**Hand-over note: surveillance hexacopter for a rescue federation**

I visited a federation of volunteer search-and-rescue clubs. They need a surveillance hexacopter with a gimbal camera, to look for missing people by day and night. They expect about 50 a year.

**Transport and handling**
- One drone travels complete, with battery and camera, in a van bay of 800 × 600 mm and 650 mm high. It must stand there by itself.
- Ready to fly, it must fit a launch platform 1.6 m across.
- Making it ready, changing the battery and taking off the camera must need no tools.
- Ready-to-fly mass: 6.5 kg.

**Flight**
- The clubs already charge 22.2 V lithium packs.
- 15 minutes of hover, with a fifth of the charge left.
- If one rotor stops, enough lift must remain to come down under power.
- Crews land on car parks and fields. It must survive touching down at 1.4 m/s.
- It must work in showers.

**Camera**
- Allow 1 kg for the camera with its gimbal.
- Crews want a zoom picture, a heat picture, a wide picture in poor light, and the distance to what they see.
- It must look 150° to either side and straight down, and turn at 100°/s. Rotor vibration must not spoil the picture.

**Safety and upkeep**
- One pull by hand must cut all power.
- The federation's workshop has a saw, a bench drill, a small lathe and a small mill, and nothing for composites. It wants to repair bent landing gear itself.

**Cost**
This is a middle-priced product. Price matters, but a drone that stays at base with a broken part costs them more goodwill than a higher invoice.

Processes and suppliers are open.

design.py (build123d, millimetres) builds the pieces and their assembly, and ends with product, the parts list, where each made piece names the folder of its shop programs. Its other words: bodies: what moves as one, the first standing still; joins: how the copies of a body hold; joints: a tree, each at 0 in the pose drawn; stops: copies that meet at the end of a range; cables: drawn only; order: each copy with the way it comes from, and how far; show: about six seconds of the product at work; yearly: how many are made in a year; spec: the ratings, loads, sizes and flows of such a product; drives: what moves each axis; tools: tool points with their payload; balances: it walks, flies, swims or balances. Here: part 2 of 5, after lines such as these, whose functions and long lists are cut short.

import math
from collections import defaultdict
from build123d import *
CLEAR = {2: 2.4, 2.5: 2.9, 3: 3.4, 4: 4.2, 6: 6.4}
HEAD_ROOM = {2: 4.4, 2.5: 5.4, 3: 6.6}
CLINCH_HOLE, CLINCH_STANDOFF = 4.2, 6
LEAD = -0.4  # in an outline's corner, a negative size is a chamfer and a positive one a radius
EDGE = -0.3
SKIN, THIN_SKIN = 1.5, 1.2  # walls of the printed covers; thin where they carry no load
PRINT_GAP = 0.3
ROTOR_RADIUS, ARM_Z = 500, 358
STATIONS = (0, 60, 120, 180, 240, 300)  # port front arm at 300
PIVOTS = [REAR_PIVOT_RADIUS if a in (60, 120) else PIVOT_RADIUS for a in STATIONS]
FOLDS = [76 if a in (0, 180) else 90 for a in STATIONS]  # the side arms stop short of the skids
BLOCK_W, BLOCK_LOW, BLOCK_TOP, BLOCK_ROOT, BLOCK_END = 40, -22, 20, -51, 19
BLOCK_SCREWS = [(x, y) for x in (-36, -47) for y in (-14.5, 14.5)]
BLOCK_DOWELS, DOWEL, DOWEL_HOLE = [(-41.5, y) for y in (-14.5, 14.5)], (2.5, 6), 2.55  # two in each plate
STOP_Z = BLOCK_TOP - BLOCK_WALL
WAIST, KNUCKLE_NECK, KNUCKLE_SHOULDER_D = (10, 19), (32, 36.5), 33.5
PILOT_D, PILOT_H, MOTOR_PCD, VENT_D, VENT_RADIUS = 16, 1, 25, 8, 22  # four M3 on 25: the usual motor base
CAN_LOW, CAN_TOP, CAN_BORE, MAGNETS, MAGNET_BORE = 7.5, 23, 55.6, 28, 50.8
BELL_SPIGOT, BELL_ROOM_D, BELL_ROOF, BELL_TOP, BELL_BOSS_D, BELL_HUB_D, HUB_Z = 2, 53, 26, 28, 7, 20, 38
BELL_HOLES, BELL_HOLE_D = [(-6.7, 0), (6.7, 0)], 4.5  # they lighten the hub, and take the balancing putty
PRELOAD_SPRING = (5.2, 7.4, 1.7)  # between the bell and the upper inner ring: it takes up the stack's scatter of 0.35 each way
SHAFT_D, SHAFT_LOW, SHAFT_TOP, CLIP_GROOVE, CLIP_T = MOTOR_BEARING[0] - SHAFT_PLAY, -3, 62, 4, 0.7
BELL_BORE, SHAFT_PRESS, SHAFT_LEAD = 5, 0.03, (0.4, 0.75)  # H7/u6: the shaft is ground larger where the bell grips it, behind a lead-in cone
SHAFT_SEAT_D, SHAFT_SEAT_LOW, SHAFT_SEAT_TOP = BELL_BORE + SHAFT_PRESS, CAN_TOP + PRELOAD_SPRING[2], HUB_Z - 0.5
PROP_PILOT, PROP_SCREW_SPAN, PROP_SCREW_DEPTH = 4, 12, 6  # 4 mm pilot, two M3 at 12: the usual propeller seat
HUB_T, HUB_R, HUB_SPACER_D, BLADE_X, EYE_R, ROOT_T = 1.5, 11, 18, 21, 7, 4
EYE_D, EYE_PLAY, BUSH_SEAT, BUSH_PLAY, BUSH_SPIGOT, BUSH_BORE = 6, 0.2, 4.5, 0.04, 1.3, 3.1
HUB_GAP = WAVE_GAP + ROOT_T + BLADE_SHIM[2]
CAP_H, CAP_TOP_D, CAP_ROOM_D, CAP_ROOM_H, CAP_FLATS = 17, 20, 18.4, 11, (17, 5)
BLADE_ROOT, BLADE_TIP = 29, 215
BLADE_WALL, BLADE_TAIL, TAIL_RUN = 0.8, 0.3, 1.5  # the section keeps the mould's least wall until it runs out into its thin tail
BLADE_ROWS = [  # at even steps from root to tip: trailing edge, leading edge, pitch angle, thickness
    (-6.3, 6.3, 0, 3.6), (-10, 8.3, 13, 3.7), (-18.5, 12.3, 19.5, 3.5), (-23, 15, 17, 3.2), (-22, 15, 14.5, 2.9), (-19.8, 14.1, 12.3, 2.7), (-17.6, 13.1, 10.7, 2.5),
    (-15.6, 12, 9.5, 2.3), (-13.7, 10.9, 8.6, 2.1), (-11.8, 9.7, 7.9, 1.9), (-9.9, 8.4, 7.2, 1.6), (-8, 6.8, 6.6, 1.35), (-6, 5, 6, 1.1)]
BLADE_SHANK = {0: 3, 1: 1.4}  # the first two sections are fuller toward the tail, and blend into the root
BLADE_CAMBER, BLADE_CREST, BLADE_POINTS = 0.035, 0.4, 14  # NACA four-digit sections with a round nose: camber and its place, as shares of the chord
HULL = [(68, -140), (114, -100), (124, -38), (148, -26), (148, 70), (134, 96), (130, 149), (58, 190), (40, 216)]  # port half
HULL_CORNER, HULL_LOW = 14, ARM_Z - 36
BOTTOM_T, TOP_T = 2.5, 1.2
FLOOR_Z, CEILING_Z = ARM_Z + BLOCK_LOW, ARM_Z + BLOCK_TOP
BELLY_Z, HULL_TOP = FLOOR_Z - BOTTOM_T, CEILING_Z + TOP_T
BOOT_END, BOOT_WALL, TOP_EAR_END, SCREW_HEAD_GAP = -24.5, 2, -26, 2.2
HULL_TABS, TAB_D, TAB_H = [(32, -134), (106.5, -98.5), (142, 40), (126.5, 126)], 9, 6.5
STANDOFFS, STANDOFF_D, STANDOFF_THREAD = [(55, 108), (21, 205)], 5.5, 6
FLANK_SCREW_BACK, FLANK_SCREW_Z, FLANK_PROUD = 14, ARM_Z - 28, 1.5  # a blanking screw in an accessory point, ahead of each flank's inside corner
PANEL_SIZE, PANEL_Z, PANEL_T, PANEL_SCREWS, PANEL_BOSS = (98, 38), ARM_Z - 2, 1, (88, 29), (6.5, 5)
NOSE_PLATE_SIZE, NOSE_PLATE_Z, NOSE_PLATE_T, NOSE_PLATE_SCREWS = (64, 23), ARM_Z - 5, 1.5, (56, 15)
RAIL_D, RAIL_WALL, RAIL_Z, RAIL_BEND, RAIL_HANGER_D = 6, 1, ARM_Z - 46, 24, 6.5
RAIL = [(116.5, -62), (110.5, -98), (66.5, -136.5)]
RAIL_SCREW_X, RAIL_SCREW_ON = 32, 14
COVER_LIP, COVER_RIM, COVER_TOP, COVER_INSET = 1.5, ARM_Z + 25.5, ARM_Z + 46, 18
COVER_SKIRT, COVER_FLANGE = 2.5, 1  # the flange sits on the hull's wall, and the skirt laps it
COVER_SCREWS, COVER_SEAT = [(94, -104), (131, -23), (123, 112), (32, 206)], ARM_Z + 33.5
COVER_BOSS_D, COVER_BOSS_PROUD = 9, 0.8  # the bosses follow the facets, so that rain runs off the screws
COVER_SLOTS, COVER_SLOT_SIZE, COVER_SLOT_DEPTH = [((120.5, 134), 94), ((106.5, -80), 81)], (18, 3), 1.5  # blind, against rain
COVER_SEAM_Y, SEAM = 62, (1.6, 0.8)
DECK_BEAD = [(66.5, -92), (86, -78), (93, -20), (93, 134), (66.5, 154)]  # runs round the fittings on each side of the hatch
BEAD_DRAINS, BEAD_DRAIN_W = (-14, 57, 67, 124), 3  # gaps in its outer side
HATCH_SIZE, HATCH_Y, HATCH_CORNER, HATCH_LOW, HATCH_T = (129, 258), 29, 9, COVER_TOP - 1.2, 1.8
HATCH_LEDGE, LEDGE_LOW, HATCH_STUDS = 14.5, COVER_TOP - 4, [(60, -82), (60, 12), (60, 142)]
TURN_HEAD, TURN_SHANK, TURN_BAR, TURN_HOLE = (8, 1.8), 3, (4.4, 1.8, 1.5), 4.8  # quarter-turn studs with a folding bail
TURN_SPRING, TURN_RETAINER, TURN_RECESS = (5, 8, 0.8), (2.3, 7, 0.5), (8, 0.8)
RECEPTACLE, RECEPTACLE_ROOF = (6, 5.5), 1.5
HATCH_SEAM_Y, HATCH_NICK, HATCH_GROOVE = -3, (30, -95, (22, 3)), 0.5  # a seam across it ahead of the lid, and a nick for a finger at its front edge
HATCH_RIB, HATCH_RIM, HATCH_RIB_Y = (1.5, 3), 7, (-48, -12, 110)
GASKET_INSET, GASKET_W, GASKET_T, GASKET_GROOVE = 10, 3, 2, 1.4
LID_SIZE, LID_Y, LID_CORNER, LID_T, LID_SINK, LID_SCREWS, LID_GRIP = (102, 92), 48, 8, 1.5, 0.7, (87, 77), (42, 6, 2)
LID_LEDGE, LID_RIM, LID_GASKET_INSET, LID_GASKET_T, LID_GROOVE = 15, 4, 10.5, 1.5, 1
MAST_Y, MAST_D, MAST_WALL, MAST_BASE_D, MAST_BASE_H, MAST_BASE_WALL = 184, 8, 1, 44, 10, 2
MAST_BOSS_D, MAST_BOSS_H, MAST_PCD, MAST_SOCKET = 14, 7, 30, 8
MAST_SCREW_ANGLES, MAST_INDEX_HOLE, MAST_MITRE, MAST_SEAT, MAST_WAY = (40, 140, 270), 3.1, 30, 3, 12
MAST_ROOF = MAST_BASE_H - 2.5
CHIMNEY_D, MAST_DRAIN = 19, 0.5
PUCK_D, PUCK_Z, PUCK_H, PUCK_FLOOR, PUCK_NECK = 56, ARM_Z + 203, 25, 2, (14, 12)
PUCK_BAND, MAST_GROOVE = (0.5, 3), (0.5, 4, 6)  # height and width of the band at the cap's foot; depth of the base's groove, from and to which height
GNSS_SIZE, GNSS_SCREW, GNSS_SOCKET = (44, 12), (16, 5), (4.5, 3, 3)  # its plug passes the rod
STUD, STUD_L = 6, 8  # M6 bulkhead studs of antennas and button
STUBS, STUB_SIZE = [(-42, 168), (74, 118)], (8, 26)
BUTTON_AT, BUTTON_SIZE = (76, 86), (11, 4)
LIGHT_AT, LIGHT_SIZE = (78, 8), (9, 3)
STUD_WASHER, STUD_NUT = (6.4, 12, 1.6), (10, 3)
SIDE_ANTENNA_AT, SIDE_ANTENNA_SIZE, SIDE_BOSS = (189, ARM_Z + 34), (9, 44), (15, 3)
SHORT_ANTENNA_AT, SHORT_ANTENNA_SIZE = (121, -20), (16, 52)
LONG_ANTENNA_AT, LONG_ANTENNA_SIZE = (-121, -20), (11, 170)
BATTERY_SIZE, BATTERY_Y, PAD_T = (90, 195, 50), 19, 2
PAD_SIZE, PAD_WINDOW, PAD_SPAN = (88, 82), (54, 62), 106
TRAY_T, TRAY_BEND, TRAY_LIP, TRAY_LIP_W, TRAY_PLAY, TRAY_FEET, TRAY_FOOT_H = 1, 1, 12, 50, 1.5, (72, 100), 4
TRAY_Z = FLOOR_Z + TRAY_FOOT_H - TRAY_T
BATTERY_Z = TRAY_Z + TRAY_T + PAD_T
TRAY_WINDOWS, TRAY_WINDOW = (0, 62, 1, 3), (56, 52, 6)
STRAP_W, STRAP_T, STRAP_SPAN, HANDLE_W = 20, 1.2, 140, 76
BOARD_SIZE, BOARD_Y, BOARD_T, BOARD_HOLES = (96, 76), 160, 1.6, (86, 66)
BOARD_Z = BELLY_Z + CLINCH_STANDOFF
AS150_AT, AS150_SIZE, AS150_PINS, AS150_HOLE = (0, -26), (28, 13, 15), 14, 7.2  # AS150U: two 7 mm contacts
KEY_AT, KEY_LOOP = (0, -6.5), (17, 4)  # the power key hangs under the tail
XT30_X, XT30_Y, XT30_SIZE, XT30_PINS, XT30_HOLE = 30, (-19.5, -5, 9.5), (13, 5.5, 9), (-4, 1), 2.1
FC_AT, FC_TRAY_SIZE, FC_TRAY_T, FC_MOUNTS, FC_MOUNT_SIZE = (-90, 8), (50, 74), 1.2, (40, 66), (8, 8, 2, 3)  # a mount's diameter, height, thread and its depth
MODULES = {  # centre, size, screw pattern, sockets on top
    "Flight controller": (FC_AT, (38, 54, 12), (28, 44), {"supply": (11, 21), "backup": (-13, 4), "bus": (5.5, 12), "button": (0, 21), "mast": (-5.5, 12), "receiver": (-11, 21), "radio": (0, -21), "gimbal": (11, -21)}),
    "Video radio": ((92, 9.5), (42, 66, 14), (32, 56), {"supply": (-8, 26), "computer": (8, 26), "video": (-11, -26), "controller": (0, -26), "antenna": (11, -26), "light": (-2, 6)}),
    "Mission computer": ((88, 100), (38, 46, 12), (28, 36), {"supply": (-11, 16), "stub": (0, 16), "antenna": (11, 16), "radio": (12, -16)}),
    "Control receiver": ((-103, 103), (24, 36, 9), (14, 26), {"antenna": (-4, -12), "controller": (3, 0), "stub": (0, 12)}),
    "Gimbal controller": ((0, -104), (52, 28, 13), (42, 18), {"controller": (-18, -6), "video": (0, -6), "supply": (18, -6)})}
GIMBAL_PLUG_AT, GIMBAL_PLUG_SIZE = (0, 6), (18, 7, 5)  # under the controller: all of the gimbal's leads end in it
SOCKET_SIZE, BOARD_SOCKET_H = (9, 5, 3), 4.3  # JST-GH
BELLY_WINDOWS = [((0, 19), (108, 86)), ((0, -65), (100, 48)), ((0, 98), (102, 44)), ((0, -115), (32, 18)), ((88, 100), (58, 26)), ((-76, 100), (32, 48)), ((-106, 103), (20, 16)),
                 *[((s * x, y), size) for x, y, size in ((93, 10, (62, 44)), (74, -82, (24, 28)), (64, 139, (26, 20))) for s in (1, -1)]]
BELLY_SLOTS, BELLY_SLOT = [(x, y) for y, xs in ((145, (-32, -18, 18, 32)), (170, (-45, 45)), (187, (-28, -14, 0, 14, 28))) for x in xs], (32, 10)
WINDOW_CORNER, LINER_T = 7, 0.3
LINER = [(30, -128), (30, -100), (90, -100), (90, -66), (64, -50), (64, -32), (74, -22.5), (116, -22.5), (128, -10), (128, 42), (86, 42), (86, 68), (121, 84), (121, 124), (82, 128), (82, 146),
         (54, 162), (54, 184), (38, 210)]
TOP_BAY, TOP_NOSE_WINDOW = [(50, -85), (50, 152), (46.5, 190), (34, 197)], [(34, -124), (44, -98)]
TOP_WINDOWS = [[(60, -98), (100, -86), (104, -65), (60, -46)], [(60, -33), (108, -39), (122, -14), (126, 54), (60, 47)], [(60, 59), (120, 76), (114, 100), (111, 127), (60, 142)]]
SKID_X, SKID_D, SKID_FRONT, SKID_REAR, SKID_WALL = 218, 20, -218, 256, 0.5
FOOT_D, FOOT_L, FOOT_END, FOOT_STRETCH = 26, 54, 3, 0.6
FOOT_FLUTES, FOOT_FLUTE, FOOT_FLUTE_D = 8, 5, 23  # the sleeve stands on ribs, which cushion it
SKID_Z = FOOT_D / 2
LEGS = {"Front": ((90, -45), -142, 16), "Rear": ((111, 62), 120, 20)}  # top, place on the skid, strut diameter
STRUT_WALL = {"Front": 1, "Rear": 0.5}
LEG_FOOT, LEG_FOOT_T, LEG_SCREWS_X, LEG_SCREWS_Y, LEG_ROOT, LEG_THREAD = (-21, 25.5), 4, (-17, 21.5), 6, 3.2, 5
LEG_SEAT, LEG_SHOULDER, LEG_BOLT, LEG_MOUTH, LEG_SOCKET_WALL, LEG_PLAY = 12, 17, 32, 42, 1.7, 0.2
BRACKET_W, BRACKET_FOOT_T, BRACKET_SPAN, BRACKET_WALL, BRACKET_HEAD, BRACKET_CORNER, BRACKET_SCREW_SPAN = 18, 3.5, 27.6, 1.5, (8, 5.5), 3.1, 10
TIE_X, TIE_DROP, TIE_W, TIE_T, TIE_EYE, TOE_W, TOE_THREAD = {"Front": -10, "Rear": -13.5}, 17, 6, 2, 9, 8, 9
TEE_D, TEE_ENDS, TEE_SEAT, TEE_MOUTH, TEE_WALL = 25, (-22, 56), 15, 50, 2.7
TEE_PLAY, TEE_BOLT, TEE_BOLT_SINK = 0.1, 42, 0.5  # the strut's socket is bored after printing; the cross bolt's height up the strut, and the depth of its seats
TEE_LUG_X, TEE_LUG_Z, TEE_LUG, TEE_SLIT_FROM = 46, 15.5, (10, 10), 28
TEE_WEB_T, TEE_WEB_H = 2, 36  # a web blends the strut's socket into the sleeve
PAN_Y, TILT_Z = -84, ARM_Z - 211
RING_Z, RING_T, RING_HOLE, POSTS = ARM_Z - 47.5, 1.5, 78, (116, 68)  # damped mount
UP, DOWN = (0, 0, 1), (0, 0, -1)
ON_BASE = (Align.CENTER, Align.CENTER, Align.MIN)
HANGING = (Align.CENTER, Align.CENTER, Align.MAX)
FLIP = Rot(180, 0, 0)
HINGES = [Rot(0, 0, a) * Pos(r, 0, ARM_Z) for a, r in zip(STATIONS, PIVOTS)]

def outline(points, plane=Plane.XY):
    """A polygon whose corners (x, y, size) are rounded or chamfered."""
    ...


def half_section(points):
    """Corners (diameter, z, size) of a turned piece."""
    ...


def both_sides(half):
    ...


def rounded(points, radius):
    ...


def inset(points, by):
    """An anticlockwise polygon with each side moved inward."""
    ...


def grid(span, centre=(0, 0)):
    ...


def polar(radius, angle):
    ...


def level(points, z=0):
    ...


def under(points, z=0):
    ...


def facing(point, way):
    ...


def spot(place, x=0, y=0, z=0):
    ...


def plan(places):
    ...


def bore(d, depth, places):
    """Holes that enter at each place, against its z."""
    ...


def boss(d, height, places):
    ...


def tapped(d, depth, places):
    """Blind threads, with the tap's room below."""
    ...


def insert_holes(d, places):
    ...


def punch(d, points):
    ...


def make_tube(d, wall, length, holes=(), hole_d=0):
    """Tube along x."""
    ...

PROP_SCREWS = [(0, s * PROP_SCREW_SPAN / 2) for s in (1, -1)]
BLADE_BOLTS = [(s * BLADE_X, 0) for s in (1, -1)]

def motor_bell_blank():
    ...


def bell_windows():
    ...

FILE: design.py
def make_motor_bell():
    with BuildPart() as bell:
        add(motor_bell_blank())
        bore(BELL_ROOM_D, BELL_SPIGOT, [Pos(0, 0, CAN_TOP)])
        with BuildSketch(Plane.XY.offset(CAN_TOP)):  # room for the windings, round the boss
            Circle(BELL_ROOM_D / 2)
            Circle(BELL_BOSS_D / 2, mode=Mode.SUBTRACT)
        extrude(amount=BELL_ROOF - CAN_TOP, mode=Mode.SUBTRACT)
        bore(BELL_BOSS_D + 1, PRELOAD_SPRING[2], [Pos(0, 0, CAN_TOP) * FLIP])
        extrude(Pos(0, 0, BELL_ROOF) * bell_windows(), BELL_TOP - BELL_ROOF, mode=Mode.SUBTRACT)
        tapped(3, PROP_SCREW_DEPTH + 0.5, level(PROP_SCREWS, HUB_Z))
        bore(BELL_HOLE_D, HUB_Z - BELL_ROOF, level(BELL_HOLES, HUB_Z))
    return bell.part


def make_motor_shaft():
    groove = -PILOT_H - CLIP_T  # for the E-clip DIN 6799 4
    with BuildPart() as shaft:
        revolve(half_section([(0, SHAFT_LOW), (SHAFT_D, SHAFT_LOW, EDGE), (SHAFT_D, groove - 0.05), (CLIP_GROOVE, groove - 0.05), (CLIP_GROOVE, -PILOT_H), (SHAFT_D, -PILOT_H),
                              (SHAFT_D, SHAFT_SEAT_LOW), (SHAFT_SEAT_D, SHAFT_SEAT_LOW), (SHAFT_SEAT_D, SHAFT_SEAT_TOP - SHAFT_LEAD[1]), (SHAFT_SEAT_D - SHAFT_LEAD[0], SHAFT_SEAT_TOP),
                              (PROP_PILOT, SHAFT_SEAT_TOP), (PROP_PILOT, SHAFT_TOP, -0.5), (0, SHAFT_TOP)]), Axis.Z)
    return shaft.part


def make_left_hand_shaft():
    """For the clockwise rotors; only its thread differs."""
    return make_motor_shaft()


def make_hub_plate():
    """Its pilot hole and the seats of the bushes are drilled in one jig, so that the propeller runs true."""
    x, y = polar(1, math.degrees(math.acos((HUB_R - EYE_R) / BLADE_X)))
    with BuildPart() as plate:
        with BuildSketch():
            Circle(HUB_R)
            with Locations(*BLADE_BOLTS):
                Circle(EYE_R)
            Polygon(*both_sides([(x * HUB_R, -y * HUB_R), (BLADE_X + x * EYE_R, -y * EYE_R), (BLADE_X + x * EYE_R, y * EYE_R), (x * HUB_R, y * HUB_R)]), align=None)
            punch(PROP_PILOT + 0.1, [(0, 0)])
            punch(3.2, PROP_SCREWS)
            punch(BUSH_SEAT, BLADE_BOLTS)
        extrude(amount=HUB_T)
    return plate.part


def make_hub_spacer():
    with BuildPart() as spacer:
        revolve(half_section([(PROP_PILOT + 0.1, 0), (HUB_SPACER_D, 0, EDGE), (HUB_SPACER_D, HUB_GAP, EDGE), (PROP_PILOT + 0.1, HUB_GAP, EDGE)]), Axis.Z)
        bore(3.2, HUB_GAP, level(PROP_SCREWS, HUB_GAP))
    return spacer.part


def make_blade_bush():
    """The bolt clamps the plates on its shoulders, and carries none of the blade's pull."""
    spigot, journal, top = BUSH_SEAT - BUSH_PLAY, EYE_D - EYE_PLAY, HUB_GAP + BUSH_SPIGOT
    with BuildPart() as bush:
        revolve(half_section([(BUSH_BORE, -BUSH_SPIGOT), (spigot, -BUSH_SPIGOT, EDGE), (spigot, 0), (journal, 0), (journal, HUB_GAP), (spigot, HUB_GAP), (spigot, top, EDGE), (BUSH_BORE, top)]), Axis.Z)
    return bush.part


def cap_nut_blank():
    with BuildPart() as blank:
        revolve(half_section([(CAP_ROOM_D, 0), (2 * HUB_R, 0), (CAP_TOP_D, CAP_H, 2), (PROP_PILOT, CAP_H), (PROP_PILOT, CAP_ROOM_H), (CAP_ROOM_D - 1, CAP_ROOM_H), (CAP_ROOM_D, 4)]), Axis.Z)
    return blank.part


def make_cap_nut():
    across, high = CAP_FLATS
    with BuildPart() as nut:
        add(cap_nut_blank())
        with Locations((0, 0, CAP_H)), GridLocations(0, across + HUB_R, 1, 2):  # flats for a 17 mm spanner
            Box(2 * HUB_R, HUB_R, high, align=HANGING, mode=Mode.SUBTRACT)
    return nut.part


def make_left_hand_cap_nut():
    return make_cap_nut()


def blade_point(k, hand, along, side=0):
    """A point of a blade's section k, at a share of the chord from the nose: on its back (side 1), its mean line or its face (side -1)."""
    (trailing, leading, angle, thick), wall = BLADE_ROWS[k], BLADE_SHANK.get(k, BLADE_WALL)
    radius, chord = BLADE_ROOT + (BLADE_TIP - BLADE_ROOT) * k / (len(BLADE_ROWS) - 1), leading - trailing
    y, crest = leading - along * chord, BLADE_CREST
    form = 10 * (0.2969 * math.sqrt(along) - 0.126 * along - 0.3516 * along ** 2 + 0.2843 * along ** 3 - 0.1036 * along ** 4)
    blunt = math.sqrt(1 - (1 - min(along / 0.3, 1)) ** 2)
    run_out = (BLADE_WALL - BLADE_TAIL) * max(1 - (1 - along) * chord / TAIL_RUN, 0) ** 2
    camber = BLADE_CAMBER * chord * min(k / 3, 1) * ((along - crest) / (crest if along < crest else 1 - crest)) ** 2
    return Vector(radius - BLADE_X, hand * y, y * math.tan(math.radians(angle)) - camber + side * ((thick - wall) * form + wall * blunt - run_out) / 2)


def make_blade(hand):
    """About its bolt."""
    sections, steps = [], range(-BLADE_POINTS, BLADE_POINTS + 1)
    for k in range(len(BLADE_ROWS)):
        points = [blade_point(k, hand, math.sin(math.pi / 2 * n / BLADE_POINTS) ** 2, math.copysign(1, n)) for n in steps]
        sections.append(Face(Wire([Edge.make_spline(points, parameters=list(steps)), Edge.make_line(points[-1], points[0])])))
    with BuildPart() as blade:
        loft(sections)
        with BuildSketch():
            Circle(EYE_R)
            Rectangle(BLADE_ROOT - BLADE_X + 0.5, 2 * EYE_R, align=(Align.MIN, Align.CENTER))
            punch(EYE_D, [(0, 0)])
        extrude(amount=ROOT_T / 2, both=True)
    return blade.part


def make_left_blade():
    return make_blade(1)


def make_right_blade():
    return make_blade(-1)


# ================================================================ undercarriage
def leg(which, side=1):
    """Top and foot of a strut's axis."""
    (x, y), skid_y, d = LEGS[which]
    return Vector(side * x, y, BELLY_Z), Vector(side * SKID_X, skid_y, SKID_Z)


def leg_lean(which):
    top, foot = leg(which)
    return (foot - top).get_angle(Vector(DOWN))


def socket_place(which, side):
    top, foot = leg(which, side)
    return Plane(top, x_dir=(foot.X - top.X, foot.Y - top.Y, 0), z_dir=UP).location


def tee_place(which, side):
    """x along the skid toward the middle, the strut in the xz plane."""
    top, foot = leg(which, side)
    return Plane(foot, x_dir=(0, top.Y - foot.Y, 0), z_dir=(top.X - foot.X, 0, top.Z - foot.Z)).location


LEG_SCREWS = [(x, s * LEG_SCREWS_Y) for x in LEG_SCREWS_X for s in (1, -1)]


def socket_axis(which):
    """In the socket: z runs down the strut."""
    return Rot(0, 180 - leg_lean(which), 0)


def socket_profile(which, toe=False):
    """The side view; the toe that takes the tie is a rib on the inboard side."""
    half, lean, heel = LEGS[which][2] / 2 + LEG_SOCKET_WALL + 0.5, math.radians(leg_lean(which)), TIE_X[which] - TOE_W / 2
    inboard, outboard, toe_root = ((s * half / math.cos(lean) + depth * math.tan(lean), -depth, LEG_ROOT) for s, depth in ((-1, LEG_FOOT_T), (1, LEG_FOOT_T), (-1, TIE_DROP)))
    end = [(LEG_SHOULDER * math.sin(lean) + s * half * math.cos(lean), -LEG_SHOULDER * math.cos(lean) + s * half * math.sin(lean)) for s in (-1, 1)]
    start = [(LEG_FOOT[0], -LEG_FOOT_T), (heel, -TIE_DROP), toe_root] if toe else [(LEG_FOOT[0], -LEG_FOOT_T), inboard]
    return half, [(LEG_FOOT[0], 0), *start, *end, outboard, (LEG_FOOT[1], -LEG_FOOT_T, 1), (LEG_FOOT[1], 0)]


def make_leg_socket(which):
    d, axis = LEGS[which][2], socket_axis(which)
    half, profile = socket_profile(which)
    with BuildPart() as socket:
        extrude(outline(socket_profile(which, toe=True)[1], Plane.XZ), TOE_W / 2, both=True)
        for side in (1, -1):
            extrude(outline(profile, Plane.XZ.offset(side * TOE_W / 2)), half - TOE_W / 2, dir=(0, -side, 0))
        outside, seat = d + 2 * LEG_SOCKET_WALL, d + LEG_PLAY
        revolve(axis * half_section([(0, LEG_SHOULDER - 1), (outside, LEG_SHOULDER - 1), (outside, LEG_MOUTH, LEAD), (0, LEG_MOUTH)]), Axis(axis))
        way = [(0, -8), (d - 3, -8), (d - 3, LEG_SEAT), (seat, LEG_SEAT), (seat, LEG_MOUTH + LEAD), (seat - 2 * LEAD, LEG_MOUTH), (0, LEG_MOUTH)]
        revolve(axis * half_section(way), Axis(axis), mode=Mode.SUBTRACT)
        bore(3, LEG_THREAD, level(LEG_SCREWS))
        tapped(4, TOE_THREAD, [Pos(TIE_X[which], 0, -TIE_DROP) * FLIP])
        bore(3.1, 2 * half, [facing(spot(axis, 0, half, LEG_BOLT), (0, 1, 0))])
    return socket.part


def make_front_socket():
    return make_leg_socket("Front")


def make_rear_socket():
    return make_leg_socket("Rear")


BRACKET_X = sum(LEG_FOOT) / 2
BRACKET_SCREWS = [(BRACKET_X, s * BRACKET_SCREW_SPAN / 2) for s in (1, -1)]


def bracket_profile():
    """Two feet, two legs that lean together, and a head under the top plate."""
    height, toe, (head_w, head_t) = CEILING_Z - FLOOR_Z, LEG_FOOT[1] - BRACKET_X, BRACKET_HEAD
    lean = (BRACKET_SPAN - head_w) / 2 / (height - BRACKET_FOOT_T)
    inside = BRACKET_SPAN / 2 + lean * BRACKET_FOOT_T - BRACKET_WALL
    outer = [(toe, 0), (toe, BRACKET_FOOT_T), (BRACKET_SPAN / 2, BRACKET_FOOT_T, BRACKET_CORNER), (head_w / 2, height)]
    inner = [(inside, 0), (inside - lean * (height - head_t), height - head_t, BRACKET_CORNER)]
    return Pos(BRACKET_X, 0, 0) * outline(both_sides(outer) + both_sides(inner)[::-1], Plane.XZ)


def make_leg_bracket():
    with BuildPart() as bracket:
        extrude(bracket_profile(), BRACKET_W / 2, both=True)
        bore(CLEAR[3], BRACKET_FOOT_T, level(LEG_SCREWS, BRACKET_FOOT_T))
        bore(3, BRACKET_HEAD[1] + 2, level(BRACKET_SCREWS, CEILING_Z - FLOOR_Z))
    return bracket.part


def tie_end(which):
    return spot(socket_place(which, 1), TIE_X[which], 0, -TIE_DROP - TIE_T)


def make_tie(which):
    eyes = both_sides([(tie_end(which).X, 0)])
    with BuildPart() as tie:
        with BuildSketch():
            Rectangle(2 * tie_end(which).X, TIE_W)
            with Locations(*eyes):
                Circle(TIE_EYE / 2)
            punch(CLEAR[4], eyes)
        extrude(amount=TIE_T)
    return tie.part


def make_front_tie():
    return make_tie("Front")


def make_rear_tie():
    return make_tie("Rear")


def strut_length(which):
    top, foot = leg(which)
    return round((top - foot).length - LEG_SEAT - TEE_SEAT)


def tee_socket_d(which):
    return min(LEGS[which][2] + 2 * TEE_WALL, TEE_D - 0.4)


def tee_bolt_at(which):
    """How far down the strut's axis the tee's cross bolt lies."""
    top, foot = leg(which)
    return (foot - top).length - TEE_BOLT


def tee_bolt(which, side):
    """Seats of its head and its nut; it is parallel to the bolt in the leg's socket."""
    axis, seat = socket_place(which, side) * socket_axis(which), tee_socket_d(which) / 2 - TEE_BOLT_SINK
    return [axis * facing((0, s * seat, tee_bolt_at(which)), (0, s, 0)) for s in (1, -1)]


def make_strut(which):
    return make_tube(LEGS[which][2], STRUT_WALL[which], strut_length(which), [at - LEG_SEAT for at in (LEG_BOLT, tee_bolt_at(which))], 3.1)


def make_front_strut():
    return make_strut("Front")


def make_rear_strut():
    return make_strut("Rear")


def make_skid_tube():
    return make_tube(SKID_D, SKID_WALL, SKID_REAR - SKID_FRONT)


def make_tee(which):
    top, foot = leg(which)
    d, span = LEGS[which][2], (top - foot).length
    mouth = Rot(0, math.degrees(math.asin(abs(top.Y - foot.Y) / span)), 0) * Pos(0, 0, TEE_MOUTH)
    inner_end = facing((TEE_ENDS[1], 0, 0), (1, 0, 0))
    bolts = [tee_place(which, side).inverse() * seat for side in (1, -1) for seat in tee_bolt(which, side)]  # one tee serves both sides
    with BuildPart() as tee:
        revolve(outline([(TEE_ENDS[0], 0), (TEE_ENDS[1], 0), (TEE_ENDS[1], TEE_D / 2, -0.8), (TEE_ENDS[0], TEE_D / 2, -0.8)]), Axis.X)
        boss(tee_socket_d(which), TEE_MOUTH, [mouth])
        apex = spot(mouth, z=TEE_WEB_H - TEE_MOUTH)
        extrude(outline([(TEE_ENDS[0] + 1, TEE_D / 2 - 0.5), (TEE_SLIT_FROM, TEE_D / 2 - 0.5), (apex.X, apex.Z)], Plane.XZ), TEE_WEB_T / 2, both=True)
        with BuildSketch(Plane.XZ):  # lugs of the pinch bolt
            with Locations((TEE_LUG_X, TEE_LUG_Z - TEE_LUG[0] / 2)):
                SlotOverall(2 * TEE_LUG[0] - 2, TEE_LUG[0], rotation=90)
        extrude(amount=TEE_LUG[1] / 2, both=True)
        bore(SKID_D + PRINT_GAP, TEE_ENDS[1] - TEE_ENDS[0], [inner_end])
        bore(d + TEE_PLAY, TEE_MOUTH - (span - LEG_SEAT - strut_length(which)), [mouth])
        bore(d - 3, TEE_MOUTH, [mouth])
        bore(3.1, TEE_D, bolts)
        bore(HEAD_ROOM[3], 2, [p * FLIP for p in bolts])
        with Locations((TEE_SLIT_FROM, 0, 0)):
            Box(TEE_ENDS[1], 1.5, TEE_D, align=(Align.MIN, Align.CENTER, Align.MIN), mode=Mode.SUBTRACT)
        bore(CLEAR[3], TEE_LUG[1], [facing((TEE_LUG_X, TEE_LUG[1] / 2, TEE_LUG_Z), (0, 1, 0))])
    return tee.part


def make_front_tee():
    return make_tee("Front")


def make_rear_tee():
    return make_tee("Rear")


def make_skid_sleeve():
    grip = SKID_D - FOOT_STRETCH  # stretched over the tube
    with BuildPart() as sleeve:
        revolve(half_section([(0, -FOOT_END), (FOOT_D, -FOOT_END, 4), (FOOT_D, FOOT_L - FOOT_END), (grip, FOOT_L - FOOT_END, -0.8), (grip, 0), (0, 0)]), Axis.Z)
        with BuildSketch():
            with PolarLocations(FOOT_FLUTE_D / 2, FOOT_FLUTES):
                RectangleRounded(FOOT_FLUTE, FOOT_FLUTE, 1.5, align=(Align.MAX, Align.CENTER))
        extrude(amount=FOOT_L, mode=Mode.SUBTRACT)
    return sleeve.part


# ================================================================ body
def hull_plan(less=0):
    points = inset(both_sides(HULL), less)
    turns = [(Vector(b) - Vector(a)).cross(Vector(c) - Vector(b)).Z for a, b, c in zip([points[-1], *points], points, [*points[1:], points[0]])]
    return outline([(x, y, HULL_CORNER - math.copysign(less, turn)) for (x, y), turn in zip(points, turns)])


def rail_screws():
    corner, ahead = Vector(RAIL[1]), Vector(RAIL[2])
    side = corner + (ahead - corner).normalized() * RAIL_SCREW_ON
    return both_sides([(side.X, side.Y), (RAIL_SCREW_X, RAIL[2][1])])

def flank_screws():
    corner, along = Vector(HULL[2]), (Vector(HULL[1]) - Vector(HULL[2])).normalized()
    out = Vector(-along.Y, along.X)
    at = corner + along * FLANK_SCREW_BACK + out * FLANK_PROUD
    return [facing((side * at.X, at.Y, FLANK_SCREW_Z), (side * out.X, out.Y, 0)) for side in (1, -1)]


NOSE_Y = HULL[0][1]
NOSE = Plane((0, NOSE_Y, 0), x_dir=(1, 0, 0), z_dir=(0, -1, 0)).location
PANEL_PLACES = [NOSE * p for p in level(grid(PANEL_SCREWS, (0, PANEL_Z)))]
HINGE_SCREWS = plan([hinge * p for hinge in HINGES for p in level(BLOCK_SCREWS)])
HINGE_DOWELS = plan([hinge * p for hinge in HINGES for p in level(BLOCK_DOWELS)])
SOCKET_SCREWS = plan([socket_place(which, side) * p for which in LEGS for side in (1, -1) for p in level(LEG_SCREWS)])
BRACKET_TOP_SCREWS = plan([socket_place(which, side) * p for which in LEGS for side in (1, -1) for p in level(BRACKET_SCREWS)])
POST_SCREWS = grid(POSTS, (0, PAN_Y))
TRAY_SCREWS = grid(TRAY_FEET, (0, BATTERY_Y))
BOARD_SCREWS = grid(BOARD_HOLES, (0, BOARD_Y))
FC_MOUNT_SCREWS = grid(FC_MOUNTS, FC_AT)
ANTENNA_HOLES = [SHORT_ANTENNA_AT, LONG_ANTENNA_AT]
LINER_TOP = FLOOR_Z + LINER_T
KEY = Pos(KEY_AT[0], BOARD_Y + KEY_AT[1], BOARD_Z) * Rot(0, 0, 90) * FLIP
GIMBAL_SOCKET = Pos(*MODULES["Gimbal controller"][0], LINER_TOP) * Pos(*GIMBAL_PLUG_AT) * FLIP
FLOOR_MODULES = [name for name in MODULES if name != "Flight controller"]


def module_screws(name):
    centre, size, span, sockets = MODULES[name]
    return grid(span, centre)


def plate_plan(ear_ends):
    """Inside the hull's wall, with an ear on each hinge block."""
    with BuildSketch() as sketch:
        add(hull_plan(THIN_SKIN + PRINT_GAP))
        with Locations(*[Rot(0, 0, a) * Pos(r + end, 0) for a, r, end in zip(STATIONS, PIVOTS, ear_ends)]):
            RectangleRounded(45, BLOCK_W, 2, align=(Align.MAX, Align.CENTER))
        punch(DOWEL_HOLE, HINGE_DOWELS)
    return sketch.sketch


def fold_stop(fold):
    """Where an ear ends, to meet the flat under the folded knuckle's band."""
    return WAIST[1] * math.cos(math.radians(fold)) - STOP_Z * math.sin(math.radians(fold))


def belly_ports(play):
    """The sockets of power key and gimbal pass the belly."""
    with BuildSketch() as ports:
        for place, (length, width, _) in ((KEY, AS150_SIZE), (GIMBAL_SOCKET, GIMBAL_PLUG_SIZE)):
            with Locations(Pos(*plan([place])[0]) * Rot(0, 0, 90 * (place is KEY))):
                RectangleRounded(length + 2 * play, width + 2 * play, play)
    return ports.sketch


def make_bottom_plate():
    """Its ears stop the folded arms."""
    with BuildPart() as plate:
        with BuildSketch():
            add(plate_plan([fold_stop(fold) for fold in FOLDS]))
            with Locations(*both_sides([(PANEL_SCREWS[0] / 2, NOSE_Y)])):  # the hull's bosses pass here
                RectangleRounded(PANEL_BOSS[0] + 1, 2 * PANEL_BOSS[1] + 1, 1, mode=Mode.SUBTRACT)
            for centre, size in BELLY_WINDOWS:
                with Locations(centre):
                    RectangleRounded(*size, WINDOW_CORNER, mode=Mode.SUBTRACT)
            with Locations(*BELLY_SLOTS):
                SlotOverall(*BELLY_SLOT, rotation=90, mode=Mode.SUBTRACT)
            add(belly_ports(0.8), mode=Mode.SUBTRACT)
            punch(CLEAR[3], HINGE_SCREWS + SOCKET_SCREWS + POST_SCREWS + TRAY_SCREWS + both_sides(STANDOFFS + HULL_TABS))
            punch(CLEAR[2], FC_MOUNT_SCREWS)
            punch(CLEAR[2.5], [p for name in FLOOR_MODULES for p in module_screws(name)])
            punch(CLINCH_HOLE, BOARD_SCREWS)
            punch(CLEAR[STUD], ANTENNA_HOLES)
        extrude(amount=BOTTOM_T)
    return plate.part


def make_belly_liner():
    """It keeps spray and fingers out of the bay, and insulates the plate under the power board"""
    with BuildPart() as liner:
        with BuildSketch():
            add(outline(both_sides(LINER)))
            add(belly_ports(0.2), mode=Mode.SUBTRACT)
            punch(HEAD_ROOM[3], TRAY_SCREWS + BOARD_SCREWS + POST_SCREWS + FC_MOUNT_SCREWS + both_sides(STANDOFFS))
            punch(CLEAR[2.5], [p for name in FLOOR_MODULES for p in module_screws(name)])
            punch(STUD_WASHER[1] + 1, ANTENNA_HOLES)
        extrude(amount=LINER_T)
    return liner.part


def make_top_plate():
    with BuildPart() as plate:
        with BuildSketch():
            add(plate_plan([TOP_EAR_END] * len(STATIONS)))
            for window in (TOP_BAY, TOP_NOSE_WINDOW):
                add(outline(rounded(both_sides(window), 6)), mode=Mode.SUBTRACT)
            for window in TOP_WINDOWS:
                for side in (1, -1):
                    add(outline([(side * x, y, WINDOW_CORNER) for x, y in window]), mode=Mode.SUBTRACT)
            punch(CLEAR[3], HINGE_SCREWS + BRACKET_TOP_SCREWS + both_sides(STANDOFFS))
            punch(CLINCH_HOLE, both_sides(COVER_SCREWS))
        extrude(amount=TOP_T)
    return plate.part


def make_pillar(length):
    with BuildPart() as pillar:
        Cylinder(STANDOFF_D / 2, length, align=ON_BASE)
        chamfer(pillar.edges().filter_by(GeomType.CIRCLE), -EDGE)
        tapped(3, STANDOFF_THREAD, [Pos(0, 0, length), FLIP])
    return pillar.part


def make_standoff():
    return make_pillar(CEILING_Z - FLOOR_Z)


def make_damper_post():
    return make_pillar(BELLY_Z - RING_Z - RING_T)


def make_hull():
    """The wall round the centre plates."""
    notch_low, notch_w = BLOCK_LOW - BOTTOM_T - SCREW_HEAD_GAP, BLOCK_W + 2 * PRINT_GAP
    hanger_low = RAIL_Z + RAIL_D / 2
    with BuildPart() as hull:
        extrude(Pos(0, 0, HULL_LOW) * hull_plan(), HULL_TOP - HULL_LOW)
        extrude(Pos(0, 0, HULL_LOW) * hull_plan(-1), 3)  # bead along the lower edge
        for hinge in HINGES:  # a boot round each hinge block
            boot = both_sides([(notch_w / 2 + BOOT_WALL, notch_low - BOOT_WALL, 3), (notch_w / 2 + BOOT_WALL, HULL_TOP - ARM_Z)])
            extrude(hinge * Pos(BOOT_END, 0, 0) * outline(boot, Plane.YZ), -34)
        extrude(Pos(0, 0, HULL_LOW) * hull_plan(THIN_SKIN), HULL_TOP - HULL_LOW, mode=Mode.SUBTRACT)
        with Locations(*[hinge * Pos(0, 0, notch_low) for hinge in HINGES]):
            Box(60, notch_w, 60, align=(Align.MAX, Align.CENTER, Align.MIN), mode=Mode.SUBTRACT)
        boss(TAB_D + 2, TAB_H, level(both_sides(HULL_TABS), BELLY_Z))
        boss(RAIL_HANGER_D, BELLY_Z - TAB_H + 0.5 - hanger_low, under(rail_screws(), hanger_low))
        boss(*PANEL_BOSS, PANEL_PLACES + flank_screws())
        with BuildSketch(Plane(NOSE)):  # service opening behind the nose panel
            with Locations((0, PANEL_Z)):
                RectangleRounded(PANEL_SIZE[0] - 22, PANEL_SIZE[1] - 9, 4)
        extrude(amount=-THIN_SKIN, mode=Mode.SUBTRACT)
        insert_holes(3, level(both_sides(HULL_TABS), BELLY_Z))
        insert_holes(2, under(rail_screws(), hanger_low) + PANEL_PLACES + flank_screws())
    return hull.part


def make_nose_panel():
    with BuildPart() as panel:
        with BuildSketch():
            RectangleRounded(*PANEL_SIZE, 4)
            punch(CLEAR[2], grid(PANEL_SCREWS))
            punch(CLEAR[2], grid(NOSE_PLATE_SCREWS, (0, NOSE_PLATE_Z - PANEL_Z)))
        extrude(amount=PANEL_T)
    return panel.part


def make_nose_plate():
    with BuildPart() as plate:
        with BuildSketch():
            RectangleRounded(*NOSE_PLATE_SIZE, 2.5)
            punch(CLEAR[2], grid(NOSE_PLATE_SCREWS))
        extrude(amount=NOSE_PLATE_T)
    return plate.part


def make_guard_rail():
    with BuildPart() as rail:
        with BuildLine() as path:
            FilletPolyline(*both_sides(RAIL), radius=RAIL_BEND)
        with BuildSketch(Plane((*RAIL[0], 0), z_dir=Vector(RAIL[1]) - Vector(RAIL[0]))):
            Circle(RAIL_D / 2)
            Circle(RAIL_D / 2 - RAIL_WALL, mode=Mode.SUBTRACT)
        sweep(path=path.wire())
        bore(2.2, RAIL_D + 2, level(rail_screws(), RAIL_D / 2 + 1))
    return rail.part


def hatch_plan(less=0):
    corners = [(HATCH_SIZE[0] / 2, HATCH_Y + s * HATCH_SIZE[1] / 2) for s in (-1, 1)]
    return outline(rounded(inset(both_sides(corners), less), max(HATCH_CORNER - less, 3)))


def lid_plan(less=0):
    corners = [(LID_SIZE[0] / 2, LID_Y + s * LID_SIZE[1] / 2) for s in (-1, 1)]
    return outline(rounded(inset(both_sides(corners), less), max(LID_CORNER - less, 3)))


def cover_form(less=0):
    """The faceted outside, or the room under it."""
    slope = math.atan2(COVER_TOP - COVER_RIM, COVER_INSET + COVER_LIP)
    shift = less * math.tan(slope / 2)
    rows = [(less - COVER_LIP, HULL_TOP), (less - COVER_LIP, COVER_RIM - less * math.tan(math.pi / 4 - slope / 2)), (COVER_INSET + shift, COVER_TOP - less)]
    with BuildPart() as form:
        loft([outline(inset(both_sides(HULL), by), Plane.XY.offset(z)) for by, z in rows], ruled=True)
    return form.part


MAST_BASE_HOLES = [polar(MAST_PCD / 2, a) for a in MAST_SCREW_ANGLES]
MAST_SCREWS = [(x, MAST_Y + y) for x, y in MAST_BASE_HOLES]
SIDE_ANTENNA = Rot(0, 0, STATIONS[1]) * facing((SIDE_ANTENNA_AT[0], 0, SIDE_ANTENNA_AT[1]), (1, 0, 0))
CHIMNEY = Pos(0, MAST_Y, COVER_TOP + MAST_ROOF - GASKET_GROOVE)
RECEPTACLES = level(both_sides(HATCH_STUDS), HATCH_LOW - TURN_RECESS[1])
LID_TOP = HATCH_LOW + HATCH_T - LID_SINK + LID_T


def cover_rim():
    """A flange on the hull's wall and a skirt round it; both follow the hull's round corners."""
    with BuildPart() as rim:
        with BuildSketch(Plane.XY.offset(HULL_TOP - COVER_SKIRT)):
            add(outline(inset(both_sides(HULL), -COVER_LIP)))
            add(hull_plan(-COVER_LIP + 0.1))
            add(hull_plan(THIN_SKIN), mode=Mode.SUBTRACT)
        extrude(amount=COVER_SKIRT + COVER_FLANGE)
        extrude(Pos(0, 0, HULL_TOP) * hull_plan(-PRINT_GAP), -COVER_SKIRT, mode=Mode.SUBTRACT)
        with Locations(*[hinge * Pos(0, 0, HULL_TOP - ARM_Z) for hinge in HINGES]):  # the boots pass under the flange
            Box(60, BLOCK_W + 4 * PRINT_GAP + 2 * BOOT_WALL, COVER_SKIRT, align=(Align.MAX, Align.CENTER, Align.MAX), mode=Mode.SUBTRACT)
    return rim.part


def cover_slots(more=0):
    """Recesses that follow the facets, or the wall behind them."""
    with BuildPart() as slots:
        with BuildSketch(Plane.XY.offset(HULL_TOP)):
            with Locations(*[Pos(s * x, y) * Rot(0, 0, s * angle) for (x, y), angle in COVER_SLOTS for s in (1, -1)]):
                SlotOverall(*[size + 2 * more for size in COVER_SLOT_SIZE])
        extrude(amount=COVER_TOP - HULL_TOP)
        add(cover_form(COVER_SLOT_DEPTH + more), mode=Mode.SUBTRACT)
        if more:
            add(cover_form(more / 2), mode=Mode.INTERSECT)
    return slots.part


def make_cover():
    screws, nut_seat = both_sides(COVER_SCREWS), SIDE_ANTENNA * Pos(0, 0, -SIDE_BOSS[1])
    with BuildPart() as bosses:
        boss(COVER_BOSS_D, COVER_TOP - HULL_TOP, under(screws, HULL_TOP))
        add(cover_form(-COVER_BOSS_PROUD), mode=Mode.INTERSECT)
    with BuildPart() as cover:
        add(cover_form())
        boss(MAST_BASE_D + 2, 12, [Pos(0, MAST_Y, COVER_TOP)])
        for side in (1, -1):
            for less, mode in ((0, Mode.ADD), (SEAM[0], Mode.SUBTRACT)):
                bead = [(side * x, y, 7 - less) for x, y in inset(DECK_BEAD, less)]
                extrude(outline(bead, Plane.XY.offset(COVER_TOP)), SEAM[1], dir=UP, mode=mode)
        with Locations(*level(both_sides([(DECK_BEAD[2][0], y) for y in BEAD_DRAINS]), COVER_TOP)):
            Box(4 * SEAM[0], BEAD_DRAIN_W, SEAM[1], align=ON_BASE, mode=Mode.SUBTRACT)
        with Locations((0, COVER_SEAM_Y, COVER_TOP)):  # rib from the hatch to each shoulder
            Box(2 * (HULL[4][0] - COVER_INSET) - 4, SEAM[0], 2 * SEAM[1])
        add(cover_form(THIN_SKIN), mode=Mode.SUBTRACT)
        add(cover_rim())
        add(cover_slots(THIN_SKIN))
        extrude(Pos(0, 0, LEDGE_LOW) * hatch_plan(-2), COVER_TOP - 0.5 - LEDGE_LOW)
        boss(RECEPTACLE[0] + 3.6, RECEPTACLE[1] + 1.2, RECEPTACLES)
        boss(CHIMNEY_D, MAST_ROOF - GASKET_GROOVE + 0.5, [CHIMNEY])
        boss(7, MAST_ROOF + 0.5, level(MAST_SCREWS, COVER_TOP + MAST_ROOF))
        add(bosses.part)
        boss(SIDE_BOSS[0], 14, [SIDE_ANTENNA])
        with BuildSketch(Plane(nut_seat)):  # a hexagon holds the nut while the antenna is screwed into it by hand
            RegularPolygon((STUD_NUT[0] + PRINT_GAP) / 2, 6, major_radius=False)
        extrude(amount=-14, mode=Mode.SUBTRACT)
        bore(SIDE_ANTENNA_SIZE[0] + 2, 14, [SIDE_ANTENNA * FLIP])
        extrude(Pos(0, 0, HATCH_LOW) * hatch_plan(-0.6), 5, mode=Mode.SUBTRACT)
        extrude(Pos(0, 0, HATCH_LOW) * hatch_plan(HATCH_LEDGE), -5, mode=Mode.SUBTRACT)
        extrude(Pos(0, 0, HATCH_LOW) * gasket_plan(PRINT_GAP), -GASKET_GROOVE, mode=Mode.SUBTRACT)
        add(cover_slots(), mode=Mode.SUBTRACT)
        bore(HEAD_ROOM[3], 20, under(screws, COVER_SEAT))
        bore(CLEAR[3], 20, level(screws, COVER_SEAT))
        bore(HEAD_ROOM[3], SCREW_HEAD_GAP, under(HINGE_SCREWS, HULL_TOP))
        bore(CLEAR[STUD], 5, level([*STUBS, BUTTON_AT, LIGHT_AT], COVER_TOP) + [SIDE_ANTENNA])
        bore(MAST_WAY, MAST_BASE_H, [CHIMNEY])
        bore(*TURN_RECESS, level(both_sides(HATCH_STUDS), HATCH_LOW))
        bore(*RECEPTACLE, RECEPTACLES)
        insert_holes(2.5, level(MAST_SCREWS, COVER_TOP + MAST_ROOF))
    return cover.part


def gasket_plan(more=0):
    with BuildSketch() as sketch:
        add(hatch_plan(GASKET_INSET - more))
        add(hatch_plan(GASKET_INSET + GASKET_W + more), mode=Mode.SUBTRACT)
    return sketch.sketch


def make_hatch_gasket():
    with BuildPart() as gasket:
        extrude(gasket_plan(), GASKET_T)
    return gasket.part


def make_mast_gasket():
    return make_washer(MAST_WAY, CHIMNEY_D, GASKET_T)


def lid_ring(less, width):
    with BuildSketch() as sketch:
        add(lid_plan(less))
        add(lid_plan(less + width), mode=Mode.SUBTRACT)
    return sketch.sketch


def make_lid_gasket():
    with BuildPart() as gasket:
        extrude(lid_ring(LID_GASKET_INSET, GASKET_W), LID_GASKET_T)
    return gasket.part


LID_SCREW_PLACES = grid(LID_SCREWS, (0, LID_Y))


def make_hatch():
    seat = HATCH_T - LID_SINK
    with BuildPart() as hatch:
        extrude(hatch_plan(), HATCH_T)
        chamfer(hatch.edges().group_by(Axis.Z)[-1], 0.6)
        extrude(lid_plan(3), -1)
        with BuildSketch():  # a deep rim enters the cover's opening, and keeps the gasket squeezed between the studs
            add(hatch_plan(HATCH_LEDGE + 0.5))
            add(hatch_plan(HATCH_LEDGE + 0.5 + HATCH_RIB[0]), mode=Mode.SUBTRACT)
        extrude(amount=-HATCH_RIM)
        with Locations(*[(0, y, 0) for y in HATCH_RIB_Y]):
            Box(HATCH_SIZE[0] - 2 * HATCH_LEDGE - 2, *HATCH_RIB, align=HANGING)
        boss(7.5, 5.7, level(LID_SCREW_PLACES, seat))
        extrude(Pos(0, 0, seat) * lid_plan(-0.8), LID_SINK, mode=Mode.SUBTRACT)
        extrude(lid_plan(LID_LEDGE), 3, both=True, mode=Mode.SUBTRACT)
        extrude(Pos(0, 0, seat) * lid_ring(LID_GASKET_INSET - PRINT_GAP, GASKET_W + 2 * PRINT_GAP), -LID_GROOVE, mode=Mode.SUBTRACT)
        with BuildSketch(Plane.XY.offset(HATCH_T)):
            with Locations((0, HATCH_SEAM_Y)):
                Rectangle(HATCH_SIZE[0], SEAM[0])
            with Locations(HATCH_NICK[:2]):
                SlotOverall(*HATCH_NICK[2])
        extrude(amount=-HATCH_GROOVE, mode=Mode.SUBTRACT)
        bore(TURN_HOLE, HATCH_T, level(both_sides(HATCH_STUDS), HATCH_T))
        insert_holes(2, level(LID_SCREW_PLACES, seat))
    return hatch.part


def make_turn_stud():
    """Locked: its bar lies across the receptacle's slot, and its bail is folded down."""
    (head_d, head_h), grip = TURN_HEAD, TURN_SPRING[2] + HATCH_T + TURN_RECESS[1] + RECEPTACLE_ROOF
    low, high = RECEPTACLE_ROOF - grip, -TURN_SPRING[2] - HATCH_T
    neck = [(TURN_SHANK, low), (TURN_RETAINER[0], low), (TURN_RETAINER[0], high), (TURN_SHANK, high)]
    with BuildPart() as stud:
        revolve(half_section([(0, -grip), (TURN_SHANK, -grip), *neck, (TURN_SHANK, 0), (head_d - 2.6, 0), (head_d - 2.6, head_h, 0.6), (0, head_h)]), Axis.Z)
        revolve(half_section([(head_d - 2.8, 0), (head_d, 0), (head_d, head_h - 0.6, 0.5), (head_d - 2.8, head_h - 0.6)]), Axis.Z)
        boss(TURN_HOLE, TURN_SPRING[2] / 2, [Pos()])  # centres the wave washer
        with BuildSketch(Plane.XY.offset(-grip)):
            SlotOverall(*TURN_BAR[:2], rotation=90)
        extrude(amount=-TURN_BAR[2])
    return stud.part


def make_receptacle():
    d, length = RECEPTACLE
    with BuildPart() as receptacle:
        Cylinder(d / 2, length, align=HANGING)
        bore(TURN_HOLE, length - RECEPTACLE_ROOF, [Pos(0, 0, -length) * FLIP])
        with BuildSketch():
            Circle(TURN_SHANK / 2 + 0.1)
            SlotOverall(TURN_BAR[0] + 0.2, TURN_BAR[1] + 0.2)
        extrude(amount=-RECEPTACLE_ROOF, mode=Mode.SUBTRACT)
    return receptacle.part


def make_service_lid():
    with BuildPart() as lid:
        extrude(lid_plan(), LID_T)
        chamfer(lid.edges().group_by(Axis.Z)[-1], 0.6)
        with BuildSketch(Plane.XY.offset(LID_T)):
            with Locations((0, LID_Y + LID_SIZE[1] / 2 - LID_GRIP[1])):
                SlotOverall(*LID_GRIP[:2])
        extrude(amount=LID_GRIP[2])
        fillet(lid.edges().group_by(Axis.Z)[-1], 1.2)
        extrude(lid_ring(LID_LEDGE + 0.5, HATCH_RIB[0]), -LID_RIM)
        bore(CLEAR[2], LID_T, level(LID_SCREW_PLACES, LID_T))
    return lid.part


MAST_LOW = COVER_TOP + MAST_BASE_H + MAST_BOSS_H - MAST_SOCKET
MAST_SET_SCREW = facing((0, MAST_BOSS_D / 2, MAST_BASE_H + MAST_BOSS_H / 2), (0, 1, 0))
MAST_INDEX_SCREW = facing((MAST_BOSS_D / 2, 0, MAST_BASE_H + MAST_BOSS_H / 2), (1, 0, 0))
MAST_TOP = PUCK_Z - MAST_SEAT


def mast_base_blank():
    top, room, roof = MAST_BASE_H + MAST_BOSS_H, MAST_BASE_D - 2 * MAST_BASE_WALL, MAST_ROOF
    waist, (_, low, high) = MAST_BASE_D - 2 * MAST_GROOVE[0], MAST_GROOVE
    groove = [(MAST_BASE_D, low), (waist, low), (waist, high), (MAST_BASE_D, high)]
    with BuildPart() as blank:
        revolve(half_section([(room, MAST_DRAIN), (MAST_BASE_D, MAST_DRAIN, EDGE), *groove, (MAST_BASE_D, MAST_BASE_H, 2), (MAST_BOSS_D, MAST_BASE_H), (MAST_BOSS_D, top, -0.8), (MAST_D + 0.1, top, LEAD),
                              (MAST_D + 0.1, top - MAST_SOCKET), (MAST_D - 2, top - MAST_SOCKET), (MAST_D - 2, roof), (room, roof)]), Axis.Z)
    return blank.part


def make_mast_base():
    with BuildPart() as base:
        add(mast_base_blank())
        bore(CLEAR[2.5], 4, level(MAST_BASE_HOLES, MAST_BASE_H))
        bore(3, MAST_BOSS_D / 2, [MAST_SET_SCREW, MAST_INDEX_SCREW])
    return base.part


MAST_INDEX = facing((MAST_SOCKET - MAST_BOSS_H / 2, 0, -MAST_D / 2), DOWN)


def make_mast_rod():
    with BuildPart() as rod:
        add(make_tube(MAST_D, MAST_WALL, MAST_TOP - MAST_LOW + MAST_D))
        split(bisect_by=Plane((MAST_TOP - MAST_LOW, 0, 0), z_dir=polar(1, MAST_MITRE)), keep=Keep.BOTTOM)
        bore(MAST_INDEX_HOLE, MAST_D / 2, [MAST_INDEX])
    return rod.part


GNSS_SCREWS = both_sides([GNSS_SCREW])


def make_mast_head():
    neck_d, neck_h = PUCK_NECK
    spigot = PUCK_D - 2 * SKIN - PRINT_GAP
    with BuildPart() as seat:
        boss(MAST_D + 2, 2 * MAST_SEAT, [Pos()])
        split(bisect_by=Plane((0, 0, -MAST_SEAT), z_dir=(0, *polar(1, 90 - MAST_MITRE))))
        bore(MAST_D - 2, 2 * MAST_SEAT, [Pos()])
    with BuildPart() as head:
        revolve(half_section([(MAST_D + PRINT_GAP, -neck_h, LEAD), (neck_d, -neck_h, -0.8), (neck_d, 0, 2), (PUCK_D, 0, -0.8), (PUCK_D, PUCK_FLOOR), (spigot, PUCK_FLOOR), (spigot, PUCK_FLOOR + 4, LEAD),
                              (spigot - 2.6, PUCK_FLOOR + 4), (spigot - 2.6, PUCK_FLOOR), (MAST_D - 2, PUCK_FLOOR), (MAST_D - 2, 0), (MAST_D + PRINT_GAP, 0)]), Axis.Z)
        add(seat.part)
        bore(CLEAR[2.5], PUCK_FLOOR, under(GNSS_SCREWS))
    return head.part


def make_puck_cap():
    height, band = PUCK_H - PUCK_FLOOR, PUCK_D + 2 * PUCK_BAND[0]
    with BuildPart() as cap:
        revolve(half_section([(PUCK_D - 2 * SKIN, 0, LEAD), (band, 0), (band, PUCK_BAND[1], LEAD), (PUCK_D, PUCK_BAND[1]), (PUCK_D, height - 1.5, 3), (PUCK_D / 2, height), (0, height),
                              (0, height - SKIN), (PUCK_D / 2, height - SKIN), (PUCK_D - 2 * SKIN, height - 1.5 - SKIN, 1.5)]), Axis.Z)
    return cap.part


def make_satellite_receiver():
    with BuildPart() as unit:
        Cylinder(GNSS_SIZE[0] / 2, GNSS_SIZE[1] - 4, align=ON_BASE)
        Box(25, 25, GNSS_SIZE[1], align=ON_BASE)  # patch antenna
        Box(*GNSS_SOCKET, align=ON_BASE, mode=Mode.SUBTRACT)
        bore(2.5, 6, under(GNSS_SCREWS))
    return unit.part


def make_stud_unit(d, length):
    """An antenna, button or light on its bulkhead stud."""
    with BuildPart() as unit:
        foot = min(length / 2, 7)
        revolve(half_section([(0, -STUD_L), (STUD, -STUD_L, LEAD), (STUD, 0), (max(d + 1, 10), 0), (max(d + 1, 10), foot, LEAD), (d - 1, foot), (d - 1, length, min(d / 3, foot - 0.5)), (0, length)]), Axis.Z)
    return unit.part


# ================================================================ supply and electronics
TRAY_END = BATTERY_SIZE[1] / 2 + TRAY_PLAY


def tray_floor():
    with BuildSketch() as floor:
        RectangleRounded(BATTERY_SIZE[0], 2 * (TRAY_END - TRAY_BEND), 5)
        with GridLocations(*TRAY_WINDOWS):
            RectangleRounded(*TRAY_WINDOW, mode=Mode.SUBTRACT)
        punch(CLINCH_HOLE, grid(TRAY_FEET))
    return floor.sketch


def make_battery_tray():
    start, out = TRAY_END - TRAY_BEND, TRAY_END + TRAY_T
    with BuildPart() as tray:
        extrude(tray_floor(), TRAY_T)
        for s in (1, -1):  # a lip at each end locates the pack
            lip = [(start - 1, 0), (out, 0, TRAY_BEND + TRAY_T), (out, TRAY_LIP), (TRAY_END, TRAY_LIP), (TRAY_END, TRAY_T, TRAY_BEND), (start - 1, TRAY_T)]
            extrude(outline([(s * y, *rest) for y, *rest in lip], Plane.YZ), TRAY_LIP_W / 2, both=True)
    return tray.part


def make_battery_pad():
    with BuildPart() as pad:
        with BuildSketch():
            RectangleRounded(*PAD_SIZE, 5)
            RectangleRounded(*PAD_WINDOW, 5, mode=Mode.SUBTRACT)
        extrude(amount=PAD_T)
    return pad.part


def make_battery():
    with BuildPart() as pack:
        Box(*BATTERY_SIZE, align=ON_BASE)
        fillet(pack.edges().filter_by(Axis.Y), 3)
    return pack.part


def make_battery_strap():
    half, high = BATTERY_SIZE[0] / 2, BATTERY_Z + BATTERY_SIZE[2] - TRAY_Z
    with BuildPart() as strap:
        extrude(outline(both_sides([(half + STRAP_T, -STRAP_T, STRAP_T), (half + STRAP_T, high + STRAP_T, 3 + STRAP_T)]), Plane.XZ), STRAP_W / 2, both=True)
        extrude(outline(both_sides([(half, 0), (half, high, 3)]), Plane.XZ), STRAP_W / 2, both=True, mode=Mode.SUBTRACT)
    return strap.part


def make_lifting_strap():
    """It stays on the pack; its handle lies flat under the hatch."""
    half, top = BATTERY_SIZE[0] / 2, BATTERY_SIZE[2] + STRAP_T
    with BuildPart() as strap:
        with BuildSketch(Plane.XZ):
            add(outline(both_sides([(half + STRAP_T, -STRAP_T, 3 + STRAP_T), (half + STRAP_T, top, 3 + STRAP_T)])))
            add(outline(both_sides([(HANDLE_W / 2 + 3, top), (HANDLE_W / 2 - 3, top + 2 * STRAP_T)])))
            add(outline(both_sides([(HANDLE_W / 2 - 3, top), (HANDLE_W / 2 - 6, top + STRAP_T)])), mode=Mode.SUBTRACT)
            add(outline(both_sides([(half, 0, 3), (half, BATTERY_SIZE[2], 3)])), mode=Mode.SUBTRACT)
        extrude(amount=STRAP_W / 2, both=True)
    return strap.part

def make_power_board():
    with BuildPart() as board:
        with BuildSketch():
            RectangleRounded(*BOARD_SIZE, 3)
            punch(3.2, grid(BOARD_HOLES))
            punch(AS150_HOLE, both_sides([(AS150_PINS / 2, AS150_AT[1])]) + [(KEY_AT[0], KEY_AT[1] + s * AS150_PINS / 2) for s in (1, -1)])
            punch(XT30_HOLE, [(side * XT30_X, y + side * u) for side in (1, -1) for y in XT30_Y for u in XT30_PINS])
        extrude(amount=BOARD_T)
    return board.part


def keyed(size, less=0):
    """The outline of an XT connector: two corners are cut, so that it goes in one way only."""
    x, y = size[0] / 2 - less, size[1] / 2 - less
    return outline([(-x, -y), (x, -y, -y * 0.6), (x, y, -y * 0.6), (-x, y)])


def make_socket(size):
    with BuildPart() as socket:
        extrude(keyed(size), size[2])
        extrude(Pos(0, 0, size[2]) * keyed(size, 0.8), -size[2] * 0.6, mode=Mode.SUBTRACT)
    return socket.part


def make_plug(size):
    with BuildPart() as plug:
        extrude(keyed(size), size[2])
        extrude(keyed(size, 0.8), -size[2] * 0.55)
    return plug.part


def make_power_key():
    """A plug whose two contacts are bridged, with a loop for one finger."""
    across, thick = KEY_LOOP
    with BuildPart() as key:
        add(make_plug(AS150_SIZE))
        with BuildSketch(Plane.XZ):
            with Locations((0, AS150_SIZE[2] + across / 2 - 1)):
                Circle(across / 2 + 2)
                Circle(across / 2 - 1, mode=Mode.SUBTRACT)
        extrude(amount=thick / 2, both=True)
    return key.part


def make_module(name):
    centre, size, span, sockets = MODULES[name]
    with BuildPart() as module:
        Box(*size, align=ON_BASE)
        fillet(module.edges().filter_by(Axis.Z), 3)
        chamfer(module.edges().group_by(Axis.Z)[-1], 0.8)
        with Locations(*level(sockets.values(), size[2])):
            Box(*SOCKET_SIZE, align=ON_BASE)
        if name == "Gimbal controller":
            add(Pos(*GIMBAL_PLUG_AT) * FLIP * make_socket(GIMBAL_PLUG_SIZE))
        bore(2.5, 6, under(grid(span)))
    return module.part


def make_controller_tray():
    with BuildPart() as tray:
        with BuildSketch():
            RectangleRounded(*FC_TRAY_SIZE, 5)
            RectangleRounded(30, 32, 5, mode=Mode.SUBTRACT)
            punch(CLEAR[2], grid(FC_MOUNTS))
            punch(CLEAR[2.5], grid(MODULES["Flight controller"][2]))
        extrude(amount=FC_TRAY_T)
    return tray.part
